**Visit note: two-person research submersible**

The customer is a start-up that will sell dives to marine biologists and pipeline inspectors. It has charters booked for next season, so the boat must earn from its first summer. Anything that wears or breaks must be replaceable from ordinary trade stock. They want one boat now and expect to order one a year.

What they need:
- A battery-electric submersible for a pilot and an observer, rated to 365 m in seawater. The hull must not collapse below 1.5 times that pressure. The underwriter wants a class review and an unmanned proof dive before anyone goes down.
- The observer must see the seabed ahead and to both sides. The pilot must see all round.
- Six hours' work at 1.5 knots. Propulsion power is 2.6 kW at 48 V, to match their chargers. They already buy 6 V golf-cart batteries, group GC2, up to 264 x 183 x 272 mm.
- Payload: two people of 80 kg and 25 kg of instruments.
- 72 hours of breathing for two, counted from closing the hatch, with the main battery dead.
- With no electricity and no compressed air, the crew must still be able to give the boat at least 70 kg of lift.
- The ship's deck space is 5.2 m long and its crane lifts 2.7 t. It lifts with two slings that end in 5/8 inch shackles. People board from a dinghy and step on the hull.

Cost aim: 250,000 dollars for materials, bought parts and yard hours.

The maker is a small pressure-vessel yard. Its milling machine takes work up to 1.2 m across, and once the hull is closed only portable tools can reach it. There is no money for dies or moulds.

# The design

**What 365 m asks for**

Seawater at 365 m presses with 1025 x 9.81 x 365 = 3.67 MPa. The 1.5 factor makes that 5.5 MPa, so I buy seals, lamps and cable penetrators rated to 60 bar. The other load cases are the lift on two slings, a person on deck, and a dead boat on the bottom.

**A rolled cylinder, with the pilot's head in a tower**

A sphere carries pressure best. For two people it would be about 1.5 m across, and its joint would not fit a 1.2 m mill. A cylinder of 1,067 mm can be rolled from plate, and its dished heads still fit the machine. The observer lies at the bow. The pilot sits further aft with his head in a 610 mm tower. This serves the cost aim too.

The shell is 12.7 mm S355. Its hoop stress is 3.67 x 533 / 12.7 = 154 MPa, against a yield of 355. Buckling decides the rest. With E = 206 GPa and a mean diameter D of 1,054 mm, 2.6E(t/D)^2.5 / (L/D - 0.45√(t/D)) gives about 4.2 MPa for a bare shell 2.2 m long, which is too little. Two T-frames, 350 mm either side of the tower's centre, cut the bays to about 0.7 m. The same formula then gives over 12 MPa, so yielding and roundness govern. I therefore have the shell faired to within 1 mm of a true arc on a 600 mm template.

The tower cuts a large hole. Its collar is 31.75 mm thick and reaches 85 mm into the cabin. On the centreline it puts about 31.75 x 154 = 4,900 mm² beside the hole, where 305 x 12.7 = 3,870 mm² of shell is lost.

**Seeing out**

Domed windows would see more, but they need moulds. Flat acrylic discs can be turned from cast sheet. They are 38 mm thick over a 140 mm opening, and bend to about 1.275 x 3.67 x (70/38)² = 16 MPa. Creep and the screw holes aren't in that sum, so the discs' thickness has still to be worked out to the class rules. Eighteen of one size serve the bow (six), the sides (four) and the tower (eight). A smaller one sits in the hatch. The bow ports look out through the forward ballast tank, so that tank has clear panes. Four of them are curved, and have to be bent hot over a former rolled from plate.

**Sealing faces on a hull that moves when welded**

The hatch and port seats are finished after their welding. The tower is welded up on the bench and its hatch seat is milled there, before it joins the collar. The hatch is milled the same way. The port seats stay on the hull, so they are ground and tapped with portable tools, in blind holes that cannot leak.

The hatchway is 432 mm, but two latch pins narrow it to 372 mm across. Batteries, bottles and the motor all pass. The two push rods are too long and go in through the middle bow port, the last of the hull's own ports to be closed.

**Drive without a gearbox**

A stock 48 V, 2.6 kW motor at 1,000 rpm gives 2,600 / 105 = 25 N m, which suits a 14 inch propeller directly. Wherever the motor sits, it needs a pressure case. In a pod outside, its cables would run through the sea and it could only be serviced from outside. Mine lies in a housing through the aft head and comes out into the cabin as one cartridge, once the oxygen bottles are out of the way.

The sea pushes the 25 mm shaft in with 491 x 3.67 = 1.8 kN. Propeller thrust adds about 0.8 kN (half of 2.6 kW at 1.65 m/s). Two 6204 bearings take the sum of 2.6 kN. Even one alone would stay under half its static rating, about 3.3 kN. At the 45 N m peak the 20 mm shaft end sees 16T/πd³ = 29 MPa before the keyway. The stern tube slides in the tail on an O-ring, so the aft head can move under pressure.

**Steering by hand**

Powered thrusters or hydraulics would cost more and add hull openings. I use levers, push rods and 22 mm stainless rods in sealed bosses. I allow 50 N m at the tiller. Lever and tiller both have their push rod at 90 mm, so the pilot feels 50 / 0.28 = 180 N at the knob near mid-travel. That is heavy, but brief. Clamp knobs hold both levers.

**Coming up with nothing working**

The two bow and stern tanks hold about 350 litres that can be blown. At 365 m that takes 350 x 37.7 = 13,200 litres of air, and two 11 litre bottles at 230 bar hold 5,060. Air is therefore for the surface, and a drop weight is the way home.

Eight lead bricks of 11.3 kg hang in the keel on a foot that turns through 90°. Friction needs about 0.3 x 1,000 N x 0.048 m = 14 N m at the foot. The sea's 1.4 kN on the rod adds at most about 5, since the weight pulls the other way. The O-rings come on top. On a 220 mm handle the first 19 N m take about 95 N from each hand. An index pin prevents an accidental drop.

**Batteries, trim and air**

Eight GC2 batteries in series give 48 V and about 10.6 kWh. Lithium would be lighter, but the boat carries lead ballast anyway, and the customer already buys this size. They stand low in two closed wells, each with a hydrogen catalyst and a water probe. Five loose lead bricks under the floor adjust for the crew, and a 14 litre trim tank does the fine work.

Oxygen comes from two 11 litre bottles. A blower draws cabin air through soda lime. A separate 12 V battery keeps blower and monitor alive.

**How a yard builds one**

At one boat a year most pieces are cut, rolled, spun, turned or bought. S355 goes into the pressure hull, S235 into the bow and stern tanks and the cabin steelwork, and 316 into rods and shaft parts. The stern tank is only 2.66 mm thick, to keep weight out of the tail.

Frames, port seats and bosses go into the open shell, then the battery wells. The heads, tower, keel and tanks follow. Painting and fitting out come last. Most cables and hoses run fore and aft below the side panels, and most that cross the cabin do so low between the wells. The aerial leads have a slack loop for the opening hatch. In service, the hatch and a hand hole in the stern tank give access.

**Check against the brief**

The changes I ask for under 72 hours and boarding aren't in the model that follows. Both hold up its release, and so does the crane's cut-out under 2.7 t.

- *365 m and 1.5 times:* to be tested. I estimate collapse at 6.5 MPa, about 1.8 times working pressure, if the roundness is held. The class calculation and the unmanned dive are still to come. The bow head with its six ports and the tower's opening need the closest look.
- *View:* met by layout, with six ports ahead, two on each side, the lower one pointing 31° down, and eight round the tower. The strips of wall between the tower's ports are blind until the pilot moves his head.
- *2.6 kW, 48 V, GC2 batteries:* met in power and size, as four batteries take 528 x 366 mm in a well of 536 x 374 inside. They must be sealed ones, and the charging socket has a 20 A fuse. Whether the customer's batteries and chargers suit that is still to be asked.
- *Six hours at 1.5 knots:* to be tested. Drag of about 230 N (a coefficient of 0.85 on 0.89 m² of hull) needs some 440 W from the battery at 40% efficiency. With 170 W of lamps, six hours take 3.7 kWh.
- *Payload:* to be tested afloat. On paper it is just carried, without reserve: the instruments and seven spare soda-lime cartridges weigh 25 + 31 = 56 kg, which is all five trim bricks. That assumes a balanced boat, so its displacement has to be worked out against its weighed mass, and the keel lead set to suit.
- *72 hours:* missed with what is fitted. One soda-lime cartridge lasts about 20 person-hours, so eight are needed, and the seven spares have no rack yet. Oxygen is marginal: 4,400 litres against 2 x 0.5 x 60 x 72 = 4,320, and the last few bar stay in the bottles. Blower and monitor use 324 of 360 Wh, and cold or age can take a fifth of those 360. The boat needs a rack for the spares, a third oxygen bottle and a larger 12 V battery, and places for them in the cabin have still to be worked out. Their weight, 18 kg for the bottle alone, and a tenth more, because lead weighs less in water, must come out of the fixed lead in the keel's forward end, not out of the drop weight, and heel and trim be worked out again.
- *70 kg of lift:* met in weight, as the lead alone gives 82 kg in water. The effort to turn the release at full depth is to be tested. The boat then rises about 8° bow up.
- *5.2 m:* met at about 4.7 m.
- *2.7 t:* the budget is 2,220 kg and my piece-by-piece estimate is 2,400 kg. Met either way, provided the bow and stern tanks have drained, since they hold about 400 kg of water; to be weighed. With full tanks it is 2,800 kg, so the handbook allows a lift only by a crane with an overload cut-out set to 2.7 t. I have yet to hear from the customer whether theirs has one.
- *Slings:* met. The lugs have 22 mm holes for the shackles' 19 mm pins, and half of 2.4 t gives 11.8 kN / 610 mm² = 19 MPa beside one. Even four times that, for slanting slings and a swell, is 76 against a yield of 345.
- *Boarding:* missed, as it is not safe yet. The treads are there to step on, but I estimate 16 to 22° of heel under one person. That is the price of a narrow hull. It can tip a person into the sea, so floats must be lashed along both rails from the dinghy before anyone boards or climbs out, and taken off for the dive. Their volume has to be worked out, and the heel with them on tested afloat.
- *Trade stock:* partly missed. Bearings, seals, batteries, motor and propeller are stock items. Windows, plain bushes and the hatch spring are made to drawing, so spares should be ordered with the boat. Whether made spares will do is a question for the customer.
- *Cost:* not costed. The rolled hull, flat windows, stock batteries and hand steering serve it, but parts and yard hours must be priced against the 250,000 dollars.
- *Next season:* not shown. Yard hours, delivery times and the class review have to be planned back from the first charter.

The compass sender stands on a mild steel arm, so it must be calibrated in place.

design.py (build123d, millimetres) builds the pieces and their assembly, and ends with product, the parts list, where each made piece names the folder of its shop programs. Its other words: bodies: what moves as one, the first standing still; joins: how the copies of a body hold; joints: a tree, each at 0 in the pose drawn; after: joints that move first; holds_by: the pair that keeps a setting, or hand, or load; flexible: thin and springy; stops: copies that meet at the end of a range; loops: pins that close a linkage; followers: pushed along until they touch; springs: their two ends; cables: drawn only; order: each copy with the way it comes from, and how far; show: about six seconds of the product at work; stands: false if it is held, hung or bolted down; mounted: what a wall, door or bench holds; comes_out: pulls right out; carries: the load of its use; yearly: how many are made in a year; spec: the ratings, loads, sizes and flows of such a product; drives: what moves each axis; balances: it walks, flies, swims or balances. Part 1 of 6:

FILE: design.py
"""Two-person research submersible, rated to 365 m. x runs aft from the nose, y to starboard, z up from the keel's sole."""

import functools
import math

from build123d import *
from build123d.topology import SkipClean


# Stock plate
T2, T3, T5, T6, T10, T13, T16, T19, T32 = 1.9, 3.04, 4.76, 6.35, 9.53, 12.7, 15.88, 19.05, 31.75
FIT_UP = 0.15  # a side, round whatever is welded into a hole
PITCH = {3: 0.5, 4: 0.7, 5: 0.8, 6: 1, 8: 1.25, 10: 1.5, 12: 1.75, 16: 2}  # ISO metric coarse
CLEAR = {3: 3.4, 4: 4.5, 5: 5.5, 6: 6.6, 8: 9, 10: 11}  # ISO 273 medium
G12, G12_PITCH, G12_CORE = 20.955, 1.814, 19  # ISO 228 G1/2

# Pressure hull. Its plates' edges are bevelled at fit-up and welded through from both sides; bevels and beads are left out
AXIS_Z = 690
HULL_R, WALL = 533.4, T13  # wall
CABIN_R = HULL_R - WALL
FORE_X, AFT_X = 915, 2990  # where the heads begin to curve
SHELL_X0, SHELL_X1, SHELL_SEAM = 920, 2910, 192  # the seam lies inside the keel
SHELL_ROUND, SHELL_TEMPLATE = 1, 600  # once frames and seats are welded in, the shell is faired until it lies so near to a true arc, on a template of this length
KNUCKLE_R, CROWN_R, HEAD_SECTORS = 181, 720, 10  # dished heads
HEAD_LEAST = 10.8  # gauged after spinning; with 1 more lost to rust, the crown is still good for 3.9 MPa
FRAME_OFF, FRAME_R, FRAME_W = 350, 457, 50  # T-frames either side of the tower
FRAME_ARCS, FRAME_GAP, FRAME_SNIPE = 3, 1.5, 25  # each arc is jacked against the shell, and the butts are welded through this gap

# Tower
TOWER_X, TOWER_R, TOWER_SEAM = 1965, 305, 22.5
COLLAR_TOP, TOWER_TOP, SHOULDER_R = 1292, 1547, 141
COLLAR_PROUD, COLLAR_ARCH = 85, 800  # the thick collar reaches into the cabin, to make up for the opening
SEAT_D, SEAT_Z0, SEAT_Z1, HATCHWAY = 476, 1640, 1688, 432
TOWER_PORT_Z = (1445, 1428, 1396, 1428, 1428, 1428, 1396, 1428)  # from the bow round by port
BROW_R, BROW_H, BROW_SPAN, HALF_BROW_SPAN = 113, 70, 56, 62
COMPASS_Z = 1314

# Ports
PORT_D, PORT_BORE, PORT_NECK, PORT_NECK_L, PORT_FLANGE = 220, 140, 184, 32, 24
PORT_BEVEL, PORT_TAP = 15, 10  # the bevel under the flange makes the groove for the outer weld, and the screws' blind holes end clear of it
PORT_THROAT, PORT_LIP = 156, 8  # the opening widens behind the disc's seat
PORT_T, PORT_PCD, PORT_RING_BORE, PORT_BOLTS = 38, 190, 166, 8
GASKET_T, GASKET_SET = 1.6, 1.35  # as cut, and as squeezed
GASKET_AT = (GASKET_SET - GASKET_T) / 2
SIDE_PORT_X, SIDE_PORT_CLOCKS = 1020, (90, 121)
HEAD_PORT_TILT, HEAD_PORT_RING = 20.7, 5  # five round one in the middle
LIGHT_D, LIGHT_BORE, LIGHT_SEAT_T, LIGHT_T, LIGHT_PCD, LIGHT_RING_BORE = 165, 100, 22, 32, 138, 118  # the hatch's port
LIGHT_TILT, LIGHT_SUNK, LIGHT_TAP = 15, 2, 11
GUARD_R, GUARD_H, GUARD_LEG, GUARD_TAPER = 113, 78, 195, 45

# Bow: the forward ballast tank
BOW_ANGLE, CONE_LAP = 22, 0.1
GORE, GORE_GAP = 90, 0.01  # four plates, with seams through the windows
LAMP_SLIT, GASKET_JOINT = 1, 0.8  # welded and bonded shut after forming
NOSE_R, NOSE_DROOP, NOSE_LENGTH, MOUTH_TILT, NOSE_SEAM = 257, 8, 178, 19, 45
NOSE_FLANGE_AT, NOSE_OPENING, NOSE_PANE_D, NOSE_PCD, NOSE_SCREWS = 80, 440, 496, 468, 12
PANE_T, PANE_L, PANE_W, PANE_LAP, PANE_SCREWS = 9.5, 466, 320, 24, 16
PANE_X, CHIN_PANE_X, PANE_CLOCKS, PANE_EDGE = 460, 510, (0, 90, 270), 80
PANE_SCREW, PANE_HOLE = 5, 7  # oversize, for the acrylic to move
LAMP_HOLE_X, LAMP_HOLE_L, LAMP_HOLE_W, LAMP_CLOCK, LAMP_PAD_X = 265, 118, 66, 135, 356
FLOOD_D, BOW_FLOOD_X, BOW_FLOOD_CLOCKS = 50, 795, (165, 175, 185, 195)
HAND_HOLE_X, HAND_HOLE_D = 3230, 200  # the after tank floods here, and is painted and surveyed through it
ARM_X, ARM_D, ARM_WALL, ARM_L, ARM_RAKE, ARM_CAP_D, ARM_CAP_PCD = 808, 31.75, 3.175, 365, 40, 80, 60
BRACKET_X, BRACKET_L, BRACKET_H = 708, 70, 62
BUTTON_TILT, BUTTON_D, BUTTON_H, BUTTON_SKIRT = 77, 62, 32, 19
TOW_RING_D, TOW_RING_WIRE = 36, 6

# Stern: the after ballast tank and the tail
STERN_ANGLE, STERN_END = 25, 4052
BAND_END = 3380  # a rolled band with the hand hole, then a spun cone; their seam is ground flush
STERN_T = 2.66  # light, so that the boat floats level
TAIL_SPIGOT, TAIL_D, TAIL_END = 8, 60, 4195
RING_X, RING_W, RING_R = 4215, 90, 197
STRUT_D, STRUT_X0, STRUT_X1, STRUT_KNEE, STRUT_CLOCKS = 15.875, 4170, 4250, 32, (55, 90, 125, 235, 270, 305)  # they stand 40 ahead of the blades
TANK_ANODE_X, TAIL_ANODE_X = 3430, 3800  # the one inside the tank

# Keel, lugs and treads
KEEL_X0, KEEL_X1, KEEL_HALF, KEEL_NOSE_L, KEEL_NOSE_R = 975, 2920, 195, 100, 90
KEEL_VENT, KEEL_VENTS, KEEL_VENT_PITCH = 24, 9, 228  # along the top edge, so that no air is trapped
BAY_X0, BAY_END, KEEL_SNIPE, SOLE_HATCH_AT, SOLE_HATCH = 1382, 2020, 20, (2175, 85), (250, 150)  # the drop weight's bay and a hand hole
BALLAST_ROW, BALLAST_TOP = 7, 3  # lead in the keel's forward end: two rows of bricks on edge, and some laid flat on them
LUG_XS, LUG_L, LUG_EYE_Z, LUG_R, LUG_HOLE = (975, 2935), 100, 26, 27, 22
RAIL_Y, RAIL_TOP, RAIL_X1, RAIL_STRAIGHT, RAIL_R, RAIL_TURN, RAIL_NOSE = 350, 1218, 1945, 690, 150, 48, 190
RAIL_HOLE, RAIL_HOLES, RAIL_PITCH, RAIL_HOLE_X, RAIL_HOLE_Z, RAIL_SMALL = 38, 7, 104, 1222, 1172, 12
TREAD_Z, TREAD_T, MAT_T, MAT_X1, MAT_Y, MAT_INSET = 1207, T3, 3, 1690, 155, 5
RIB_D, RIB_X0, RIB_X1 = 9.525, 1035, 1650  # along the top, from the forward lug to the tower

# Hull fittings
NIPPLE_HOLE, NIPPLE_IN, NIPPLE_OUT = 31.5, 30, 6
NIPPLE_D = NIPPLE_HOLE - 2 * FIT_UP
PAD_D, PAD_H, PAD_TAP, BED = 25, 25, 14, 0.04  # bedded on a spot ground flat
SIDE_LAMP_X, SIDE_CABLE_X, ANODE_XS = 1095, 1330, (936, 1252)
GAUGE_XS, FLOOD_X, GAUGE_CLOCK, TRIM_VENT_X, RELIEF_VENT_X, TREAD_CLOCK = (2100, 1745), 2185, 78, 1520, 1430, -35  # those to port lie under the tread
BLOW_TILT, BLOW_TURN, LAMP_CABLE_TILT = 40, -13, 32
TRIM_D, TRIM_WALL, TRIM_X0, TRIM_Y, TRIM_L, TRIM_TAP_R = 158.75, T5, 2091, -107, 800, 59  # 6 1/4 inch tube, 14 litres
STANDPIPE_XS, STANDPIPE_Y, STANDPIPE_Z = (2255, 2185), 165, 140  # air and water; they lift the trim tank's stop valves to the pilot's right hand
STANDPIPE_D, STANDPIPE_WALL, STANDPIPE_L, STANDPIPE_TAP = 31.75, T6, 420, 18

# Pipes along the hull's top: they bring the tanks' vents and the after blow to stop valves beside the tower
PIPE_D, PIPE_BORE, PIPE_H, PIPE_BEND_R, PIPE_POST_L = 12.7, 8.5, 22, 25.4, 30
BOW_PIPE_XS, STERN_PIPE_XS = (1560, 775), (2385, 3120)  # at the nipple, and on the cone
BOW_PIPE_CLOCK, STERN_PIPE_CLOCKS, VENT_CLOCK = 11, (5.5, 16), -8
PIPE_NIPPLE_OUT, PIPE_SOCKET, PIPE_NIPPLE_TAP = 34, 3, 16

# Rods through the hull
ROD_D, ROD_BORE, BOSS_D, BOSS_HOLE, BOSS_SHORT, BOSS_LONG, BOSS_TALL = 22.225, 22.4, 44.45, 44.85, 110, 170, 440
ROD_SEAL_D, ROD_SEAL_W = 27.2, 3.8  # room for an O-ring 22 x 3
BOSS_BORE, ROD_BUSH_L = 23, 20
WASHER_T, END_PLAY, HUB_L, CROSS_PIN, ARM_T, ARM_BORE = 2, 0.25, 25, 8, T13, 22.6
STOP_R, CATCH_R, QUADRANT_R, STOP_QUADRANT_R, QUADRANT_EYE, QUADRANT_T, QUADRANT_MARGIN = 60, 88, 102, 76, 32, T10, 30
CATCH_HOLE, CATCH_MARGIN, CATCH_GAP, CATCH_THREAD = 8.5, 15, 0.3, 16  # a ball catches the latch and a pin the release, at both ends of their turn

# Hand levers beside the pilot, with push rods to the plane (starboard) and the tiller (port)
LEVER_X, LEVER_Y, LEVER_Z, LEVER_L, LEVER_CLAMP_R, LEVER_BRACKET_R, LEVER_FLANGE, LEVER_PIN_L = 2200, 275, 1095, 280, 45, 55, 3, 16
PUSH_R, HELM_KINK = 90, 110

# Hatch
HATCH_D, HATCH_BORE, HATCH_T = 494, HATCHWAY, 18
GROOVE_BORE, GROOVE_W, GROOVE_H = 450, 7, 4.5  # for an O-ring 450 x 5.3
DOME_R, DOME_RIM_R, DOME_T = 535, 229, T13  # its inside; the rim stands over the seat's lands
HINGE_OFF, HINGE_Z, HINGE_OPEN, HINGE_PIN_D, HINGE_BORE, HINGE_EYE = 285, 1708, 100, 15.875, 16.2, 20
HINGE_LUG_Y, HINGE_PLAY, HINGE_BAR_D, HINGE_TAIL, HINGE_TAIL_H, HINGE_STOP_AT, HINGE_FOOT = 82, 1, 12.7, 56, 12, 46, (150, 215)
HINGE_FLOAT_BORE, STAY_AT = 16.4, 42  # the hatch settles on its seat, not on the pin
SPRING_WIRE, SPRING_R, SPRING_PITCH, SPRING_COILS, SPRING_LEG, SPRING_BEARS, SPRING_WOUND = 9.525, 31, 10.2, 14, 58, 50, 103  # 50 N m at 660 MPa when shut
ARBOR_D, ARBOR_BORE = 47.625, 17
KNOB_D, KNOB_H, KNOB_NECK_H, KNOB_CAP_D, KNOB_CAP_H, KNOB_BORE_L = 110, 40, 24, 45, 28, 40
TOMMY_D = 10  # for a bar, to undo the latch from outside
LATCH_PROUD, LATCH_L, LATCH_W, LATCH_TURN, LATCH_PIN_D, LATCH_PIN_L = 5, 412, 40, 90, 15.875, 30
DOG_R, DOG_D, DOG_FLAT, DOG_RIM, DOG_RAMP, DOG_STAND, DOG_STUD = 192, 34, 10, 3, 6, 2.5, 22
CHEEK_Y, CHEEK_X0, CHEEK_X1, CHEEK_BAR = 90, -218, -40, (-214, 1779)
AERIALS = (120, -57), (112, -108)  # on the dome, from its middle
TRANSDUCER_AT = (70, -148)
RELIEF_AT = (-75, 145)  # the cabin's relief valve
WHIP_L, STUB_L = 850, 135

PLANE_X, PLANE_Z, PLANE_BOSS_Y, PLANE_SWING = 965, 1150, 320, 30
PLANE_Y0, PLANE_SPAN, PLANE_LEAD, PLANE_ROOT, PLANE_TIP = 405, 440, 110, 190, 150
SPAR_W, SPAR_L, SPAR_SCREWS = 64, 380, (48, 300)
SLEEVE_D, SLEEVE_WALL, OUTRIGGER_Y, OUTRIGGER_L, OUTRIGGER_EYE, OUTRIGGER_BORE = 31.75, 4.6, 385, 90, 32, 40  # sleeve and outrigger keep a wave's or a foot's load off the gland

# Steering
TILLER_X, TILLER_PROUD, CRANK_L, HORN_L, HORN_Z = 3018, 5, 155, 140, 214
RUDDER_X, RUDDER_SWING, RUDDER_HALF, RUDDER_END, RUDDER_CORNER = 4285, 35, 290, 4685, 115
WING_X, WING_TOP_X, WING_TIP, WING_FOOT, CUTOUT_X, CUTOUT_HALF = 4010, 4165, 102, 80, 4158, 210
PIVOT_HOLE, PIVOT_Z0, PIVOT_Z1, PIVOT_BORE, PIVOT_PIN, PIVOT_FLANGE = 28.5, 188, 204, 16, 12, 3
PIVOT_D = PIVOT_HOLE - 2 * FIT_UP
KNUCKLE_D, KNUCKLE_L, KNUCKLE_TAP = 25, 35, 20
HOOP_X, HOOP_R, HOOP_D = 4515, 135, 12.7
LINK_D, LINK_BEND_R, LINK_END, LINK_THREAD, LINK_SPACER = 12.7, 40, 55, 34, 6

# Propeller drive
HOUSING_D, HOUSING_WALL, HOUSING_FLANGE_X, HOUSING_FLANGE_T, HOUSING_FLANGE_D, HOUSING_PCD = 222.25, 9.525, 3162, 24, 270, 245  # cylinder tube, 8 inch bore
HONED_D, HONED_SHORT = 203.6, 20  # tube and flange are honed in one after welding
LID_T, LID_SPIGOT, LID_SEAL_D, LID_SEAL_W, LID_GLAND_R, TERMINAL_TURN = 19, 8, 216, 4.2, 78, 60
MOTOR_D, MOTOR_BELL_D, MOTOR_BELL_L, MOTOR_FACE_X, MOTOR_PILOT_D, MOTOR_PILOT_L, MOTOR_SHAFT_L, MOTOR_PCD = 178, 104, 35, 3480, 110, 8, 37, 76
STOOL_D, STOOL_BASE, STOOL_BORE, STOOL_SPIGOT, STOOL_PCD, STOOL_GAP = 130, 12, 41.5, 3, 78, 3
COOLING_D, COOLING_L, COOLING_AT = 203.3, 100, 105
GUTTER_W, GUTTER_H, WEEP_D = 12, 5, 8  # a leak past the shaft's seals runs out of the stool and under the cooling rings to the probe
CARRIER_X, CARRIER_SPIGOT, CARRIER_T, CARRIER_HUB_D, CARRIER_L, CARRIER_BORE, SOCKET_L = 3555, 8, 26, 76, 120, 30, 10
BEARING_D, BEARING_BORE, BEARING_W, BACKING_T, SEAL_D, SEAL_BORE, SEAL_W = 47, 20, 14, T3, 40, 25, 10  # 6204
STERN_TUBE_D, STERN_TUBE_WALL = 48.3, 3.7  # 1 1/2 inch pipe
SLIP_D, SLIP_L, SLIP_SEAT, SLIP_END, SLIP_ROOM, DRAIN_D = 48, 45, 48.2, 32, 13, 8  # the tube slides in the tail, as the sea presses the aft head in
SLIP_GROOVE, SLIP_GROOVE_W, SLIP_GROOVE_AT = 45, 2.65, 14  # for an O-ring 45 x 2, which keeps the tank's air in
SHAFT_D, SHAFT_X0, SHAFT_X1, SHAFT_END_D, SHAFT_THREAD = 25.4, 3520, 4290, 19.97, 16
BUSH_D, BUSH_L, BUSH_BORE, BUSH_FLANGE_D, BUSH_FLANGE_T, BUSH_SCREW_AT = 38, 60, 25.7, 50, 3, 25
COUPLING_D, COUPLING_X, COUPLING_L = 38.1, 3489, 67
KEY_W, KEY_L, KEY_DEPTH, KEY_HUB = 6, 20, 3.5, 2.8  # DIN 6885
CLIP_GROOVE, CLIP_T, CLIP_ROOM = 19, 1.2, 1.5  # DIN 471
PROP_X, PROP_HUB_L, PROP_HUB_D, PROP_PITCH = 4205, 57, 50, 203
PROP_SECTIONS = ((20, 46, 12), (70, 85, 9), (125, 115, 6), (160, 85, 4), (177, 22, 2))  # radius, chord, thickness

# Drop weight
RELEASE_X, RELEASE_PROUD, RELEASE_TURN, HANDLE_L, FOOT_L, FOOT_W = 1698, 10, 90, 220, 120, 44
TRAY_L, TRAY_W, TRAY_H, TRAY_Z, TRAY_BEND, BRIDGE_L, BRIDGE_SLOT = 610, 228, 105, 12, 8, 190, (150, 72)  # it hangs clear of the ground
CHOCK_W, CHOCK_PLAY, CHOCK_LEG, CHOCK_FLARE = 300, 1.5, 40, 12
BRICK = (200, 100, 50)

# Trim lead under the floor; bricks are added or taken out to suit the crew
LEAD_X, LEAD_ROW, LEAD_BRICKS, LEAD_TRAY_W, LEAD_TRAY_H, LEAD_BEND = 1081, 3, 5, 312, 105, 4

# Cabin. The pilot's well stands to port, so that the observer can lie with his legs beside it.
WELL_XS, WELL_Y, WELL_L, WELL_W, WELL_H, WELL_T, WELL_BEND, WELL_RIM, WELL_CORNER = (2018, 2614), -62, 541, 379, 310, 2.28, 4, 16, 20
WELL_BEARER_Y, WELL_SCREW_XS, WELL_GLAND_XS, WELL_GLAND_Z, WELL_GLAND_D, WELL_VENT_AT = 115, (85, 250), (227, 190, 153), 290, 20, (-235, -160)
BATTERY, BATTERY_GAP, BATTERY_POST, POST_TAP = (264, 183, 272), 0.3, 18, 12  # BCI group GC2 at its largest
WELL_LID_T, WELL_GASKET_T, WELL_GASKET_SET, HOLD_DOWN, HOLD_DOWN_T = 9.5, 6, 4, (300, 45), 25
LINER, LINER_T = (250, 200), 6  # the foam liners give 2 on each wall as the last battery goes in
CUSHION_AT, CUSHION = (2120, -30), (300, 300, 90)
FLOOR_END, TILE, TILES, BEARER_X0, BEARER_Y, FOAM_T = 1586, (245, 576), 3, 921, 165, 25
LEG_MAT_XS, LEG_MAT_L, LEG_MAT_CLOCK, LEG_MAT_SPAN = (1645, 1902), 255, 128, 34
PROBE_XS, PROBE_R, PROBE, WELL_PROBE = (1593, 2972), 84, (30, 20, 12), (12, 3, 260)  # two in the bilge, one low in the motor's housing, one in each well
RESERVE, RACK_X, SHELF_Z, SHELF_X1, SHELF_HOLE, RACK_H = (166, 126, 175), 2912, 300, 3160, (140, 100), 220
BOTTLE_D, BOTTLE_H, BOTTLE_VALVE, BOTTLE_Y, STRAP_W, STRAP_EAR, STRAP_BEND, STRAP_DRAW, STRAP_Z = 203.2, 460, 65, 190, 30, 30, 3, 2, 495
AIR_BOTTLE_X, AIR_BOTTLE_CLOCK, CRADLE_X, CRADLE_L, CRADLE_W, CRADLE_H = 2905, 125, 2545, 260, 100, 38
BAND_W, BAND_T, BAND_PITCH, BAND_SLOT, BAND_Z = 19, 0.8, 200, (24, 6), 25
PANEL_XS, PANEL_Y, PANEL_Z, PANEL_L, PANEL_H, PANEL_T, PANEL_EDGE, EDGE_TAP, BRACKET_RIM = (1830, 2515), 330, 865, 330, 270, T6, 8, 11, 20
SCRUBBER_H, SCRUBBER_FILL, SCRUBBER_WALL, SCRUBBER_GRID_T, SCRUBBER_LID_T, SCRUBBER_SPIGOT = 230, 180, 6.35, 6, 9.5, 12  # 38 of plenum over the bed
SCRUBBER_Z, SCRUBBER_TOP, SCRUBBER_DROP = -148, -50, 85  # low enough for the cartridge to lift straight out
GRID_HOLE, GRID_PITCH = 32, 38  # over half of the grid is open
MANIFOLD_L, MANIFOLD_W, MANIFOLD_PITCH, MANIFOLD_AT, MANIFOLD_TAP, SPOT_D, SPOT_H = 230, 44.45, 70, (0, -72), 15, 31, 0.5
BOARD_L, BOARD_W, BOARD_T, BOARD_EDGE, BOARD_STAND, BOARD_AT = 110, 60, 1.6, 4, 10, (75, -42)

X, Y, Z = Vector(1, 0, 0), Vector(0, 1, 0), Vector(0, 0, 1)
LOW = (Align.CENTER, Align.CENTER, Align.MIN)


def sin(a):
    return math.sin(math.radians(a))


def cos(a):
    return math.cos(math.radians(a))


def tan(a):
    return math.tan(math.radians(a))


def leg(hypotenuse, other):
    return math.sqrt(hypotenuse**2 - other**2)


def polar(r, angle, about=(0, 0)):
    return (about[0] + r * cos(angle), about[1] + r * sin(angle))


def circle_of(pcd, count, start=0.5):
    return [polar(pcd / 2, 360 * (k + start) / count) for k in range(count)]


def grid(dx, dy):
    return [(i * dx / 2, j * dy / 2) for i in (-1, 1) for j in (-1, 1)]


# ---------------------------------------------------------------- places


def frame(origin, z, x):
    return Location(Plane(origin, x_dir=x, z_dir=z))


def way(place):
    return place.z_axis.direction


def up(z):
    return Pos(0, 0, z)


FLIP = Rot(180, 0, 0)
HULL = up(AXIS_Z)
TOWER = Pos(TOWER_X, 0, 0)


def on_axis(x):
    """On the hull's axis, looking aft."""
    return frame((x, 0, AXIS_Z), X, Y)


def cone_axis(clock):
    """Looking aft along a rolled plate's axis, x toward the edge where it starts."""
    return Rot(-clock, 0, 0) * frame((0, 0, 0), X, Z)


def upright(y, x=0, z=0):
    """For a plate drawn in side view, its starboard face at y."""
    return frame((x, y, z), -Y, X)


def athwart(x):
    """For a plate drawn in cross section, its forward face at x."""
    return frame((x, 0, 0), X, Y)


def on_hull(x, clock):
    """On the shell's outside; clock runs from the top toward starboard."""
    out = Vector(0, sin(clock), cos(clock))
    return frame(Vector(x, 0, AXIS_Z) + out * HULL_R, out, X)


def on_tower(bearing, z):
    """On the tower's outside; bearing runs from the bow toward port."""
    out = Vector(-cos(bearing), -sin(bearing), 0)
    return frame(Vector(TOWER_X, 0, z) + out * TOWER_R, out, Z)


CROWN_ANGLE = math.degrees(math.asin((HULL_R - KNUCKLE_R) / (CROWN_R - KNUCKLE_R)))
CROWN_BACK = (CROWN_R - KNUCKLE_R) * cos(CROWN_ANGLE)
FORE_HEAD, AFT_HEAD = frame((FORE_X, 0, AXIS_Z), -X, Z), frame((AFT_X, 0, AXIS_Z), X, Z)


def on_head(tilt, turn=0):
    """On a head's outside, where its normal leans by tilt from the axis."""
    centre, r = (up(-CROWN_BACK), CROWN_R) if tilt < CROWN_ANGLE else (Pos(HULL_R - KNUCKLE_R, 0, 0), KNUCKLE_R)
    return Rot(0, 0, turn) * centre * Rot(0, tilt, 0) * up(r)


def lap(angle, t):
    """Where a cone's outside ends on a head's knuckle: distance from the parallel body, and radius."""
    r = KNUCKLE_R + CONE_LAP + t
    return r * sin(angle), HULL_R - KNUCKLE_R + r * cos(angle)


BOW_END = FORE_X - lap(BOW_ANGLE, T5)[0]
BOW_APEX = BOW_END - lap(BOW_ANGLE, T5)[1] / tan(BOW_ANGLE)
STERN_START = AFT_X + lap(STERN_ANGLE, STERN_T)[0]
STERN_APEX = STERN_START + lap(STERN_ANGLE, STERN_T)[1] / tan(STERN_ANGLE)


def bow_r(x, off=0):
    return (x - BOW_APEX) * tan(BOW_ANGLE) + off / cos(BOW_ANGLE)


def stern_r(x, off=0):
    return (STERN_APEX - x) * tan(STERN_ANGLE) + off / cos(STERN_ANGLE)


def on_bow(x, clock):
    return Rot(-clock, 0, 0) * Pos(x, 0, bow_r(x)) * Rot(0, -BOW_ANGLE, 0)


def on_stern(x, clock):
    return Rot(-clock, 0, 0) * Pos(x, 0, stern_r(x)) * Rot(0, STERN_ANGLE, 0)


# Nose tube and bow cone touch one sphere, so they meet in a plane mitre.
NOSE_ROOT = BOW_APEX + NOSE_R / sin(BOW_ANGLE)
NOSE = frame((NOSE_ROOT, 0, 0), (-cos(NOSE_DROOP), 0, -sin(NOSE_DROOP)), Y)
MITRE_SLOPE = 1 / cos(BOW_ANGLE) + cos(NOSE_DROOP)
MITRE = frame((NOSE_ROOT - NOSE_R * tan(BOW_ANGLE) / MITRE_SLOPE, 0, 0), (MITRE_SLOPE, 0, sin(NOSE_DROOP)), Y)
MOUTH = frame((NOSE * up(NOSE_LENGTH)).position, (-cos(MOUTH_TILT), 0, -sin(MOUTH_TILT)), Y)

DOME_Z = SEAT_Z1 + HATCH_T - leg(DOME_R, DOME_RIM_R)  # the dome's centre of curvature
DOME = TOWER * up(DOME_Z)


def on_dome(x, y):
    r = DOME_R + DOME_T
    out = Vector(x, y, leg(r, math.hypot(x, y)))
    return frame(out, out, Y.cross(out))


LIGHT = on_dome(-(DOME_R + DOME_T) * sin(LIGHT_TILT), 0)
HEAD_PORTS = [on_head(HEAD_PORT_TILT, 360 * k / HEAD_PORT_RING) for k in range(HEAD_PORT_RING)] + [on_head(0)]
SIDE_PORTS = [on_hull(SIDE_PORT_X, side * clock) for side in (-1, 1) for clock in SIDE_PORT_CLOCKS]
TOWER_PORTS = [on_tower(360 * k / len(TOWER_PORT_Z), z) for k, z in enumerate(TOWER_PORT_Z)]
PORTS = [FORE_HEAD * p for p in HEAD_PORTS] + [p * Rot(0, 0, 180 / PORT_BOLTS) for p in SIDE_PORTS + TOWER_PORTS]
FITTING_CLOCK = sum(SIDE_PORT_CLOCKS) / 2

HEAD_NIPPLES = [on_head(BLOW_TILT, BLOW_TURN), on_head(LAMP_CABLE_TILT, 180)]  # the forward tank's blow, and the bow lamps' lead
PIPE_NIPPLES = [on_hull(BOW_PIPE_XS[0], BOW_PIPE_CLOCK) * Rot(0, 0, 180)] + [on_hull(STERN_PIPE_XS[0], clock) for clock in STERN_PIPE_CLOCKS]  # fore vent, after vent, after blow
PIPE_FEET = [on_bow(BOW_PIPE_XS[1], BOW_PIPE_CLOCK)] + [on_stern(STERN_PIPE_XS[1], clock) for clock in STERN_PIPE_CLOCKS]
VENT_NIPPLES = [on_hull(xs[0], VENT_CLOCK) for xs in (BOW_PIPE_XS, STERN_PIPE_XS)] + [on_hull(x, TREAD_CLOCK) for x in (TRIM_VENT_X, RELIEF_VENT_X)]  # to the sea
SIDE_LAMP_NIPPLES = [on_hull(SIDE_CABLE_X, side * FITTING_CLOCK) for side in (-1, 1)]
ARM_NIPPLE = on_hull(SIDE_LAMP_X, 5)
STANDPIPES = [Pos(x, STANDPIPE_Y, STANDPIPE_Z) for x in STANDPIPE_XS]
SEA_NIPPLES = [on_hull(GAUGE_XS[0], GAUGE_CLOCK), on_hull(GAUGE_XS[1], TREAD_CLOCK), on_hull(FLOOD_X, GAUGE_CLOCK)]  # each depth gauge, and the trim tank's flood
SHELL_NIPPLES = VENT_NIPPLES + SEA_NIPPLES + SIDE_LAMP_NIPPLES + [ARM_NIPPLE]
AERIAL_NIPPLES = [on_dome(*at) for at in AERIALS]
DOME_NIPPLES = AERIAL_NIPPLES + [on_dome(*TRANSDUCER_AT), on_dome(*RELIEF_AT)]

# Each rod's place is its boss's wet end, looking out to sea; x is the way its arm points.
TILLER_TOP = AXIS_Z + HULL_R - KNUCKLE_R + leg(KNUCKLE_R, TILLER_X - AFT_X) + TILLER_PROUD
TILLER = frame((TILLER_X, 0, TILLER_TOP), Z, -Y)
PLANE = frame((PLANE_X, PLANE_BOSS_Y, PLANE_Z), Y, -Z)
RELEASE = frame((RELEASE_X, 0, AXIS_Z - HULL_R - RELEASE_PROUD), -Z, Y)
LATCH = frame((TOWER_X, 0, DOME_Z + DOME_R + DOME_T + LATCH_PROUD), Z, X)
GLANDS = [(TILLER, BOSS_LONG), (PLANE, BOSS_LONG), (RELEASE, BOSS_TALL), (LATCH, BOSS_SHORT)]
DRY_ENDS = [place * up(-length) * FLIP for place, length in GLANDS]
TILLER_IN, PLANE_IN, RELEASE_IN, LATCH_IN = DRY_ENDS
ARM_AT = WASHER_T + END_PLAY  # from a boss's end to the arm or hub on it
HUB_AT = ARM_AT + ARM_T
ROD_END = HUB_AT + HUB_L
TRAY_TOP = TRAY_Z + TRAY_H
FOOT_AT = RELEASE.position.Z - TRAY_TOP
LEVERS = [frame((LEVER_X, side * LEVER_Y, LEVER_Z), Y * -side, -Z) for side in (-1, 1)]  # on their brackets' faces
HELM_LEVER, PLANE_LEVER = LEVERS

# The steering link crosses from a crank to port to a horn to starboard, square to both.
LINK_SKEW = math.degrees(math.asin((CRANK_L + HORN_L) / (RUDDER_X - TILLER_X)))
CRANK = frame(TILLER.position, Z, (sin(LINK_SKEW), -cos(LINK_SKEW), 0))
HORN = frame((RUDDER_X, 0, AXIS_Z + HORN_Z), Z, (-sin(LINK_SKEW), cos(LINK_SKEW), 0))


# ---------------------------------------------------------------- features


def drum(d, z0, z1, mode=Mode.ADD):
    with Locations((0, 0, z0)):
        Cylinder(d / 2, z1 - z0, align=LOW, mode=mode)


def bore(d, z0, z1):
    drum(d, z0, z1, Mode.SUBTRACT)


def block(length, width, z0, z1, mode=Mode.ADD):
    with Locations((0, 0, z0)):
        Box(length, width, z1 - z0, align=LOW, mode=mode)


def pierce(places, d, z0, z1):
    with Locations(*places):
        bore(d, z0, z1)


def cross_hole(z, d=CROSS_PIN):
    pierce([up(z) * Rot(90, 0, 0)], d, -KNOB_D, KNOB_D)


def drill_point(d, z):
    with Locations(up(z) * FLIP):
        Cone(d / 2, 0, d / 2 / tan(59), align=LOW, mode=Mode.SUBTRACT)


def blind_tap(places, d, depth):
    """Threads of that depth below each place, drilled two pitches deeper."""
    core, deep = round(d - PITCH[d] + 0.01, 1), depth + 2 * PITCH[d]
    with Locations(*places):
        bore(d, -depth, 0)
        bore(core, -deep, 0)
        drill_point(core, -deep)


def lead_in(part, size, *rims):
    """Chamfers the round edges given as (diameter, height)."""
    circles = part.edges().filter_by(GeomType.CIRCLE)
    chamfer([e for e in circles for d, z in rims if abs(2 * e.radius - d) < 1e-3 and (e.arc_center - Z * z).length < 1e-3], size)


def holes(points, d):
    with Locations(*points):
        Circle(d / 2, mode=Mode.SUBTRACT)


def annulus(outside, inside, t, points=(), d=0):
    with BuildPart() as ring:
        with BuildSketch():
            Circle(outside / 2)
            if inside:
                Circle(inside / 2, mode=Mode.SUBTRACT)
            if points:
                holes(points, d)
        extrude(amount=t)
    return ring.part


def pipe(d, wall, length):
    return annulus(d, d - 2 * wall, length)


def round_bar(d, length):
    return annulus(d, 0, length)


def cutter(place, d, depth=100):
    return place * Cylinder(d / 2, 2 * depth, mode=Mode.PRIVATE)


def beyond(place):
    return place * Box(2000, 2000, 1000, align=LOW, mode=Mode.PRIVATE)


def tube_skin(place, r, z0, z1, turn=360):
    """The face of a rolled plate round the place's z, from its x on."""
    return place * Face.revolve(Edge.make_line((r, 0, z0), (r, 0, z1)), turn, Axis.Z)


def bow_skin(off, seam, turn=360):
    ends = [Vector(x, 0, bow_r(x, off)).rotate(Axis.X, -seam) for x in (NOSE_ROOT / 2, BOW_END)]
    return Face.revolve(Edge.make_line(*ends), turn, Axis.X)


def plated(skin, t, axis):
    """A plate on that face, t outward from the axis; its edges stand square to it, as cut in the flat."""
    skin = max(skin.faces(), key=lambda f: f.area)
    at = skin.vertices()[0].center()
    out = at - axis.position - axis.direction * (at - axis.position).dot(axis.direction)
    return Solid.thicken(skin, t if skin.normal_at(at).dot(out) > 0 else -t)


def strip_line(start, heading, *legs):
    """One face of a bent strip, in plan: lengths, and (radius, angle) for bends to the left."""
    at, ahead, edges = Vector(*start), X.rotate(Axis.Z, heading), []
    for step in legs:
        if isinstance(step, tuple):
            r, angle = step
            centre = at + Z.cross(ahead) * math.copysign(r, angle)
            mid, end = (centre + (at - centre).rotate(Axis.Z, angle * k) for k in (0.5, 1))
            edges.append(Edge.make_three_point_arc(at, mid, end))
            at, ahead = end, ahead.rotate(Axis.Z, angle)
        else:
            edges.append(Edge.make_line(at, at + ahead * step))
            at = at + ahead * step
    return edges


def strip_section(line, t):
    """The strip's section: it lies to the left of its line."""
    def left(edge, u):
        return edge @ u + Z.cross(edge % u) * t

    other = [Edge.make_line(left(e, 0), left(e, 1)) if e.geom_type == GeomType.LINE else Edge.make_three_point_arc(*(left(e, u) for u in (0, 0.5, 1))) for e in line]
    ends = [Edge.make_line(line[0] @ 0, other[0] @ 0), Edge.make_line(line[-1] @ 1, other[-1] @ 1)]
    return Face(Wire(line + other + ends))


def mitred_bar(d, wall, length, start, end):
    """Round stock along z, its ends sawn at those angles about y."""
    with BuildPart() as bar:
        drum(d, -d, length + d)
        if wall:
            bore(d - 2 * wall, -d, length + d)
        add(beyond(Rot(0, -start, 0) * FLIP), mode=Mode.SUBTRACT)
        add(beyond(up(length) * Rot(0, -end, 0)), mode=Mode.SUBTRACT)
    return bar.part


# ---------------------------------------------------------------- pressure hull

SHELL_ROLL = cone_axis(SHELL_SEAM)
TOWER_ROLL, NOSE_ROLL = Rot(0, 0, TOWER_SEAM), Rot(0, 0, NOSE_SEAM)


def slanted_hole(place, d, off, depth):
    """For a round piece that passes the shell at a slant, so far off its axis: a slot, toward the place's x."""
    slant = WALL * off / HULL_R
    with BuildSketch(place * Pos(slant / 2, 0, 0)) as slot:
        SlotOverall(slant + d + 0.4, d + FIT_UP)
    return extrude(slot.sketch, amount=depth)


def make_hull_shell():
    hull = HULL.inverse()
    openings = [cutter(hull * p, PORT_NECK + 2 * FIT_UP) for p in SIDE_PORTS] + [cutter(hull * p, NIPPLE_HOLE) for p in SHELL_NIPPLES + PIPE_NIPPLES]
    openings += [cutter(hull * RELEASE, BOSS_HOLE), cutter(hull * on_hull(TOWER_X, 0), 2 * (TOWER_R + FIT_UP), 200)]
    openings += [slanted_hole(hull * PLANE, BOSS_D, PLANE_Z - AXIS_Z, -BOSS_LONG)] + [slanted_hole(hull * p * Rot(0, 0, -90), STANDPIPE_D, STANDPIPE_Y, STANDPIPE_L) for p in STANDPIPES]
    with BuildPart() as shell:
        add(plated(tube_skin(SHELL_ROLL, CABIN_R, SHELL_X0, SHELL_X1) - openings, WALL, Axis.X))
    return shell.part


def dished(off, skirt):
    """Half the section inside a head's face, off its outside by so much."""
    r, knuckle, crown = HULL_R + off, KNUCKLE_R + off, CROWN_R + off
    blend, top = polar(crown, 90 - CROWN_ANGLE, (0, -CROWN_BACK)), (0, crown - CROWN_BACK)
    with BuildSketch(Plane.XZ) as section:
        with BuildLine():
            Polyline(top, (0, -skirt), (r, -skirt), (r, 0))
            RadiusArc((r, 0), blend, -knuckle)
            RadiusArc(blend, top, -crown)
        make_face()
    return section.sketch


FORE_HEAD_HOLES = [(p, PORT_NECK + 2 * FIT_UP) for p in HEAD_PORTS] + [(p, NIPPLE_HOLE) for p in HEAD_NIPPLES]
AFT_HEAD_HOLES = [(AFT_HEAD.inverse() * TILLER, BOSS_HOLE)]


def head(skirt, openings):
    section = dished(0, skirt) - dished(-WALL, skirt + 1)
    with BuildPart() as sector:
        revolve(section, Axis.Z, 360 / HEAD_SECTORS)
    with SkipClean(), BuildPart() as plate:
        with PolarLocations(0, HEAD_SECTORS, 180 / HEAD_SECTORS):
            add(sector.part)
        for place, d in openings:
            pierce([place], d, -60, 10)
    return plate.part


def make_fore_head():
    return head(SHELL_X0 - FORE_X, FORE_HEAD_HOLES)


def make_aft_head():
    return head(AFT_X - SHELL_X1, AFT_HEAD_HOLES + [(on_head(0), HOUSING_D + 2 * FIT_UP)])


FRAME_ARC, FRAME_BUTT = 360 / FRAME_ARCS, math.degrees(FRAME_GAP / FRAME_R)


def make_frame_web():
    """The snipes of the lowest butt are the bilge's limber hole."""
    with BuildPart() as web:
        with BuildSketch():
            Circle(CABIN_R - FIT_UP)
            holes([(0, 0)], 2 * FRAME_R)
            Polygon((0, 0), *(polar(2 * HULL_R, a) for a in (FRAME_BUTT / 2, FRAME_ARC / 2, FRAME_ARC - FRAME_BUTT / 2)), align=None, mode=Mode.INTERSECT)
            holes([polar(CABIN_R, a) for a in (0, FRAME_ARC)], 2 * FRAME_SNIPE)
        extrude(amount=T10)
    return web.part


def make_frame_flange():
    skin = tube_skin(Location(), FRAME_R - FIT_UP / 2, 0, FRAME_W, FRAME_ARC - FRAME_BUTT)
    with BuildPart() as flange:
        add(plated(skin, -T6, Axis.Z))
    return flange.part


def make_tower_collar():
    arch = frame((0, 0, AXIS_Z + CABIN_R - COLLAR_PROUD - COLLAR_ARCH), X, Y)
    skin = tube_skin(Location(), TOWER_R, AXIS_Z + TOWER_R, COLLAR_TOP) - cutter(arch, 2 * COLLAR_ARCH, 400)
    with BuildPart() as collar:
        add(plated(skin, -T32, Axis.Z))
    return collar.part


def make_tower_wall():
    openings = [cutter(TOWER.inverse() * p, PORT_NECK + 2 * FIT_UP) for p in TOWER_PORTS]
    with BuildPart() as wall:
        add(plated(tube_skin(TOWER_ROLL, TOWER_R - WALL, COLLAR_TOP, TOWER_TOP) - openings, WALL, Axis.Z))
    return wall.part


def shoulder_z(r, off=0):
    return TOWER_TOP + leg(SHOULDER_R + off, r - TOWER_R + SHOULDER_R)


def make_tower_shoulder():
    mouth = SEAT_D / 2 + FIT_UP
    with BuildPart() as shoulder:
        with BuildSketch(Plane.XZ):
            with Locations((TOWER_R - SHOULDER_R, TOWER_TOP)):
                Circle(SHOULDER_R)
                Circle(SHOULDER_R - WALL, mode=Mode.SUBTRACT)
            with Locations((mouth, TOWER_TOP)):
                Rectangle(SHOULDER_R, shoulder_z(mouth, -WALL) + WALL - TOWER_TOP, align=Align.MIN, mode=Mode.INTERSECT)
        revolve(axis=Axis.Z)
    return shoulder.part


def make_hatch_seat():
    h = SEAT_Z1 - SEAT_Z0
    with BuildPart() as seat:
        drum(SEAT_D, 0, h)
        bore(HATCHWAY, 0, h)
        lead_in(seat, 1, (SEAT_D, 0), (SEAT_D, h), (HATCHWAY, 0), (HATCHWAY, h))
        with BuildSketch(Plane.XY.offset(h)):
            Circle(GROOVE_BORE / 2 + GROOVE_W)
            holes([(0, 0)], GROOVE_BORE)
        extrude(amount=-GROOVE_H, mode=Mode.SUBTRACT)
    return seat.part


def make_hull_nipple():
    with BuildPart() as nipple:
        drum(NIPPLE_D, -NIPPLE_IN, NIPPLE_OUT)
        bore(G12, -NIPPLE_IN, NIPPLE_OUT)  # G1/2, tapped through
        lead_in(nipple, 0.5, (NIPPLE_D, -NIPPLE_IN), (NIPPLE_D, NIPPLE_OUT))
    return nipple.part


PIPE_MOUTH, PIPE_NIPPLE_CORE, PIPE_NIPPLE_WAY = frame((NIPPLE_D / 2, 0, PIPE_H), X, Y), PIPE_NIPPLE_TAP + 4, NIPPLE_IN + PIPE_H + PIPE_BORE / 2
PIPE_MOUTH_HOLES = (PIPE_D + 2 * FIT_UP, PIPE_SOCKET), (PIPE_BORE, NIPPLE_D / 2)


def make_pipe_nipple():
    """A stop valve screws into it from the cabin, and the pipe is welded into its side."""
    with BuildPart() as nipple:
        drum(NIPPLE_D, -NIPPLE_IN, PIPE_NIPPLE_OUT)
        lead_in(nipple, 0.5, (NIPPLE_D, -NIPPLE_IN), (NIPPLE_D, PIPE_NIPPLE_OUT))
        with Locations(up(-NIPPLE_IN) * FLIP):
            bore(G12, -PIPE_NIPPLE_TAP, 0)  # G1/2
            for d, depth in ((G12_CORE, PIPE_NIPPLE_CORE), (PIPE_BORE, PIPE_NIPPLE_WAY)):
                bore(d, -depth, 0)
                drill_point(d, -depth)
        with Locations(PIPE_MOUTH):
            for d, depth in PIPE_MOUTH_HOLES:
                bore(d, -depth, 0)
                drill_point(d, -depth)
    return nipple.part


def pipe_corners(xs, on_cone):
    """From its nipple along the hull's top, then square onto the cone."""
    foot, r = on_cone(xs[1], 0), HULL_R + PIPE_H
    start = xs[0] + math.copysign(NIPPLE_D / 2 - PIPE_SOCKET, xs[1] - xs[0])
    return [Vector(start, 0, r), foot.position + way(foot) * (r - foot.position.Z) / way(foot).Z, foot.position]


BOW_PIPE_CORNERS, STERN_PIPE_CORNERS = pipe_corners(BOW_PIPE_XS, on_bow), pipe_corners(STERN_PIPE_XS, on_stern)


def bent_round(corners, radius, d, inside=0):
    with BuildPart() as bar:
        with BuildLine() as path:
            FilletPolyline(*corners, radius=radius)
        with BuildSketch(Plane(corners[0], z_dir=corners[1] - corners[0])):
            Circle(d / 2)
            if inside:
                holes([(0, 0)], inside)
        sweep(path=path.line)
    return bar.part


def make_bow_pipe():
    return bent_round(BOW_PIPE_CORNERS, PIPE_BEND_R, PIPE_D, PIPE_BORE)


def make_stern_pipe():
    return bent_round(STERN_PIPE_CORNERS, PIPE_BEND_R, PIPE_D, PIPE_BORE)


def make_pipe_post():
    with BuildPart() as post:
        with BuildSketch():
            Rectangle(PIPE_POST_L, PIPE_H - PIPE_D / 2 + BED, align=(Align.CENTER, Align.MIN))
        extrude(amount=T5)
    return post.part


def make_standpipe():
    with BuildPart() as standpipe:
        add(pipe(STANDPIPE_D, STANDPIPE_WALL, STANDPIPE_L))
        pierce([up(STANDPIPE_L), FLIP], G12, -STANDPIPE_TAP, 0)  # G1/2; the ends are faced for bonded seals
        lead_in(standpipe, 0.5, (STANDPIPE_D, 0), (STANDPIPE_D, STANDPIPE_L))
    return standpipe.part


def make_stud_pad():
    with BuildPart() as pad:
        drum(PAD_D, 0, PAD_H)
        lead_in(pad, 0.5, (PAD_D, PAD_H))
        blind_tap([up(PAD_H)], 8, PAD_TAP)
    return pad.part


def make_lifting_lug():
    with BuildPart() as lug:
        with BuildSketch():
            with BuildLine():
                Polyline(polar(LUG_R, 135, (0, LUG_EYE_Z)), (-LUG_L / 2, 0), (LUG_L / 2, 0), polar(LUG_R, 45, (0, LUG_EYE_Z)))
                ThreePointArc(*(polar(LUG_R, a, (0, LUG_EYE_Z)) for a in (45, 90, 135)))
            make_face()
            holes([(0, LUG_EYE_Z)], LUG_HOLE)  # for the pin of a 5/8 inch shackle
        extrude(amount=T19)
    return lug.part


# ---------------------------------------------------------------- ports

PORT_HOLES, LIGHT_HOLES = circle_of(PORT_PCD, PORT_BOLTS), circle_of(LIGHT_PCD, PORT_BOLTS)


def make_port_seat():
    flare = (PORT_THROAT - PORT_BORE) / 2
    throat = PORT_FLANGE - PORT_LIP - flare
    with BuildPart() as seat:
        drum(PORT_D, PORT_BEVEL, PORT_FLANGE)
        Cone(PORT_NECK / 2, PORT_D / 2, PORT_BEVEL, align=LOW)
        drum(PORT_NECK, -PORT_NECK_L, 0)
        bore(PORT_BORE, -PORT_NECK_L, PORT_FLANGE)
        bore(PORT_THROAT, -PORT_NECK_L, throat)
        with Locations(up(throat)):
            Cone(PORT_THROAT / 2, PORT_BORE / 2, flare, align=LOW, mode=Mode.SUBTRACT)
        lead_in(seat, 1, (PORT_D, PORT_FLANGE), (PORT_BORE, PORT_FLANGE), (PORT_NECK, -PORT_NECK_L), (PORT_THROAT, -PORT_NECK_L))
        blind_tap([Pos(x, y, PORT_FLANGE) for x, y in PORT_HOLES], 8, PORT_TAP)
    return seat.part


def window_disc(d, t, points, screw):
    with BuildPart() as disc:
        drum(d, 0, t)
        lead_in(disc, 1, (d, 0), (d, t))
        pierce(points, CLEAR[screw], 0, t)
    return disc.part


def make_port_disc():
    return window_disc(PORT_D, PORT_T, PORT_HOLES, 8)


def make_port_gasket():
    return annulus(PORT_D, PORT_BORE, GASKET_T, PORT_HOLES, CLEAR[8])


def make_port_ring():
    return annulus(PORT_D, PORT_RING_BORE, T3, PORT_HOLES, CLEAR[8])


def make_hatch_port_seat():
    with BuildPart() as seat:
        drum(LIGHT_D, -LIGHT_SEAT_T, 0)
        bore(LIGHT_BORE, -LIGHT_SEAT_T, 0)
        lead_in(seat, 1, (LIGHT_D, -LIGHT_SEAT_T), (LIGHT_BORE, 0), (LIGHT_BORE, -LIGHT_SEAT_T))
        blind_tap(LIGHT_HOLES, 6, LIGHT_TAP)
    return seat.part

def make_hatch_port_disc():
    return window_disc(LIGHT_D, LIGHT_T, LIGHT_HOLES, 6)


def make_hatch_port_gasket():
    return annulus(LIGHT_D, LIGHT_BORE, GASKET_T, LIGHT_HOLES, CLEAR[6])


def make_hatch_port_ring():
    return annulus(LIGHT_D, LIGHT_RING_BORE, T3, LIGHT_HOLES, CLEAR[6])


def guard_line():
    return strip_line((GUARD_LEG, GUARD_R + T6), 180, GUARD_LEG, (GUARD_R + T6, 180), GUARD_LEG)


def make_port_guard():
    foot = leg(HULL_R, GUARD_R) - HULL_R
    hood = tube_skin(Rot(0, 0, 90), GUARD_R, 2 * foot, GUARD_H, 180) - cutter(frame((0, 0, -HULL_R), X, Y), 2 * HULL_R, 300)
    with BuildPart() as guard:
        add(plated(hood, T6, Axis.Z))
        with BuildSketch(Plane.XZ.offset(GUARD_R), Plane.XZ.offset(-GUARD_R - T6)):
            Polygon((0, foot), (GUARD_LEG, foot), (GUARD_LEG, GUARD_H - GUARD_TAPER), (GUARD_LEG - GUARD_TAPER, GUARD_H), (0, GUARD_H), align=None)
        extrude(amount=T6)
    return guard.part


def brow(start, span):
    skin = tube_skin(Rot(0, 0, start), BROW_R, -BROW_H / 2, BROW_H, span) - cutter(frame((0, 0, -TOWER_R), X, Y), 2 * TOWER_R, 300)
    with BuildPart() as strip:
        add(plated(skin, T5, Axis.Z))
    return strip.part


def make_port_brow():
    return brow(-BROW_SPAN, 2 * BROW_SPAN)


def make_left_half_brow():
    return brow(-HALF_BROW_SPAN, HALF_BROW_SPAN)


def make_right_half_brow():
    return brow(0, HALF_BROW_SPAN)


# ---------------------------------------------------------------- bow


def oval(x, inset):
    """A window's outline as seen from above the cone, as a prism."""
    with BuildPart() as prism:
        with BuildSketch(Pos(x, 0, 0)):
            SlotOverall(PANE_L - 2 * inset, PANE_W - 2 * inset)
        extrude(amount=2 * HULL_R)
    return prism.part


def pane_screws(x):
    """Evenly spaced along the middle of the lap."""
    straight, r = (PANE_L - PANE_W) / 2, (PANE_W - PANE_LAP) / 2
    arc = math.pi * r / 2
    runs = [(k + 0.5) * 4 * (arc + straight) / PANE_SCREWS for k in range(PANE_SCREWS // 4)]
    quarter = [polar(r, 90 * run / arc, (straight, 0)) if run < arc else (straight + arc - run, r) for run in runs]
    return [on_bow(x + i * u, math.degrees(math.asin(j * v / bow_r(x + i * u)))) for i, j in grid(2, 2) for u, v in quarter]


PANES = [(Rot(-clock, 0, 0), PANE_X) for clock in PANE_CLOCKS] + [(Rot(180, 0, 0), CHIN_PANE_X)]
PANE_HOLES = [turn * p for turn, x in PANES for p in pane_screws(x)]
BOW_FLOODS = [on_bow(BOW_FLOOD_X, clock) for clock in BOW_FLOOD_CLOCKS]


UPPER_STARBOARD, LOWER_STARBOARD, LOWER_PORT, UPPER_PORT = (k * GORE for k in (1, 2, 3, 4))  # the clock at which each plate ends


def on_gore(places, end):
    return [p for p in places if end - GORE < math.degrees(math.atan2(p.position.Y, p.position.Z)) % 360 < end]


def slit(x, clock, width):
    """A cut along the cone, forward from that station."""
    return on_bow(x, clock) * Box(PANE_L, width, 4 * T10, align=(Align.MAX, Align.CENTER, Align.CENTER), mode=Mode.PRIVATE)


def gore_skin(end):
    openings = [turn * oval(x, PANE_LAP) for turn, x in PANES] + [slit(LAMP_HOLE_X, side * LAMP_CLOCK, LAMP_SLIT) for side in (-1, 1)]
    with BuildSketch(*(on_bow(LAMP_HOLE_X, side * LAMP_CLOCK) for side in (-1, 1))) as lamps:
        SlotOverall(LAMP_HOLE_L, LAMP_HOLE_W)
    return bow_skin(0, end - GORE_GAP, GORE - 2 * GORE_GAP) - beyond(MITRE * FLIP) - openings - extrude(lamps.sketch, amount=20, both=True)


def gore(end):
    skin = gore_skin(end)
    with BuildPart() as plate:
        add(plated(skin, -T5, Axis.X))
        for places, d in ((PANE_HOLES, PANE_SCREW), (BOW_FLOODS, FLOOD_D), (PIPE_FEET[:1], PIPE_BORE)):  # the first are tapped
            if on_gore(places, end):
                pierce(on_gore(places, end), d, -T10, T10)
    return plate.part


def make_upper_starboard_gore():
    return gore(UPPER_STARBOARD)


def make_lower_starboard_gore():
    return gore(LOWER_STARBOARD)


def make_lower_port_gore():
    return gore(LOWER_PORT)


def make_upper_port_gore():
    return gore(UPPER_PORT)


def pane_skin(x, off, opening=False):
    skin = bow_skin(off, PANE_EDGE, 2 * PANE_EDGE) & oval(x, 0)
    return skin - oval(x, PANE_LAP) - slit(x, 0, GASKET_JOINT) if opening else skin


def on_cone(x, off, t, opening):
    skin = pane_skin(x, off, opening)
    with BuildPart() as sheet:
        add(plated(skin, t, Axis.X))
        pierce(pane_screws(x), PANE_HOLE, -T10, 2 * PANE_T)
    return sheet.part


def make_bow_pane():
    return on_cone(PANE_X, GASKET_SET, PANE_T, False)


def make_chin_pane():
    return on_cone(CHIN_PANE_X, GASKET_SET, PANE_T, False)


def make_bow_pane_gasket():
    return on_cone(PANE_X, GASKET_AT, GASKET_T, True)


def make_chin_pane_gasket():
    return on_cone(CHIN_PANE_X, GASKET_AT, GASKET_T, True)


def make_nose_tube():
    skin = tube_skin(NOSE_ROLL, NOSE_R, 0, 2 * NOSE_LENGTH) - beyond(NOSE.inverse() * MITRE) - beyond(NOSE.inverse() * MOUTH)
    with BuildPart() as tube:
        add(plated(skin, -T5, Axis.Z))
    return tube.part


NOSE_HOLES = circle_of(NOSE_PCD, NOSE_SCREWS)


def make_nose_flange():
    return annulus(2 * (NOSE_R - T5 - FIT_UP), NOSE_OPENING, T6, NOSE_HOLES, PANE_SCREW)  # tapped


def make_nose_gasket():
    return annulus(NOSE_PANE_D, NOSE_OPENING, GASKET_T, NOSE_HOLES, PANE_HOLE)


def make_nose_pane():
    return annulus(NOSE_PANE_D, 0, PANE_T, NOSE_HOLES, PANE_HOLE)


def make_bow_arm():
    return mitred_bar(ARM_D, ARM_WALL, ARM_L, ARM_RAKE - BOW_ANGLE, ARM_RAKE)


ARM_CAP_HOLES = circle_of(ARM_CAP_PCD, 2)


def make_arm_cap():
    return annulus(ARM_CAP_D, 10, T6, ARM_CAP_HOLES, 5)  # tapped


def make_lamp_bracket():
    with BuildPart() as bracket:
        with BuildSketch() as side:
            rise = BRACKET_L * tan(BOW_ANGLE)
            Polygon((0, 0), (BRACKET_L, rise), (BRACKET_L, BRACKET_H), (0, BRACKET_H), align=None)
            fillet(side.vertices().group_by(Axis.Y)[-1], 18)
            holes([(BRACKET_L / 2.5, BRACKET_H - 22)], 22)
        extrude(amount=T10)
    return bracket.part


# ---------------------------------------------------------------- stern

STERN_HOLE_R = stern_r(STERN_END - STERN_T, -STERN_T)
HAND_HOLE = on_stern(HAND_HOLE_X, 180)


def band_skin():
    ends = [Vector(x, 0, -stern_r(x)).rotate(Axis.X, GORE_GAP) for x in (STERN_START, BAND_END)]
    return Face.revolve(Edge.make_line(*ends), 360 - 2 * GORE_GAP, Axis.X) - cutter(HAND_HOLE, HAND_HOLE_D)


def make_stern_band():
    skin = band_skin()
    with BuildPart() as band:
        add(plated(skin, -STERN_T, Axis.X))
        pierce(PIPE_FEET[1:], PIPE_BORE, -T10, T10)
    return band.part


def make_stern_cone():
    """It has a flat at its tip"""
    rim = (BAND_END, stern_r(BAND_END))
    with BuildPart() as cone:
        with BuildSketch():
            Polygon(polar(STERN_T, 270 - STERN_ANGLE, rim), (STERN_END - STERN_T, STERN_HOLE_R), (STERN_END, STERN_HOLE_R), (STERN_END, stern_r(STERN_END)), rim, align=None)
        revolve(axis=Axis.X)
    return cone.part


TAIL_L, TAIL_WALL = TAIL_END - STERN_END, (TAIL_D - BUSH_D) / 2
BUSH_SCREW = frame((0, TAIL_D / 2, TAIL_L - BUSH_SCREW_AT), Y, Z)
TAIL_SPIGOT_D, DRAIN_Z = round(2 * (STERN_HOLE_R - FIT_UP), 1), SLIP_END + SLIP_ROOM - DRAIN_D / 2 - 2


def make_tail_piece():
    """It is welded into the cone, and slides on over the stern tube, which floods and drains through its cross hole"""
    spigot = TAIL_SPIGOT_D
    shoulder = (stern_r(STERN_END) - spigot / 2) / tan(STERN_ANGLE)
    with BuildPart() as tail:
        with Locations(up(shoulder)):
            Cone(spigot / 2, TAIL_D / 2, (spigot - TAIL_D) / 2 / tan(STERN_ANGLE), align=LOW)
        drum(TAIL_D, 0, TAIL_L)
        drum(spigot, -TAIL_SPIGOT, shoulder)
        bore(SLIP_SEAT, -TAIL_SPIGOT, SLIP_END + SLIP_ROOM)
        bore(CARRIER_BORE, 0, TAIL_L)
        bore(BUSH_D, TAIL_L - BUSH_L - 1, TAIL_L)
        lead_in(tail, 1, (spigot, -TAIL_SPIGOT), (TAIL_D, TAIL_L), (BUSH_D, TAIL_L), (SLIP_SEAT, -TAIL_SPIGOT))
        cross_hole(DRAIN_Z, DRAIN_D)
        pierce([BUSH_SCREW], 6, -TAIL_D / 2, 1)  # tapped
    return tail.part


RING_HOLES = [Pos(0, 0, RUDDER_X - RING_X) * Rot(side * 90, 0, 0) * up(RING_R) for side in (-1, 1)]


def make_guard_ring():
    with BuildPart() as ring:
        drum(2 * RING_R, 0, RING_W)
        bore(2 * (RING_R - T6), 0, RING_W)
        pierce(RING_HOLES, PIVOT_HOLE, -T13, T6)
    return ring.part


STRUT_CORNERS = [Vector(STRUT_X0, 0, TAIL_D / 2), *(Vector(x, 0, RING_R + STRUT_D / 2) for x in (STRUT_X0, STRUT_X1))]
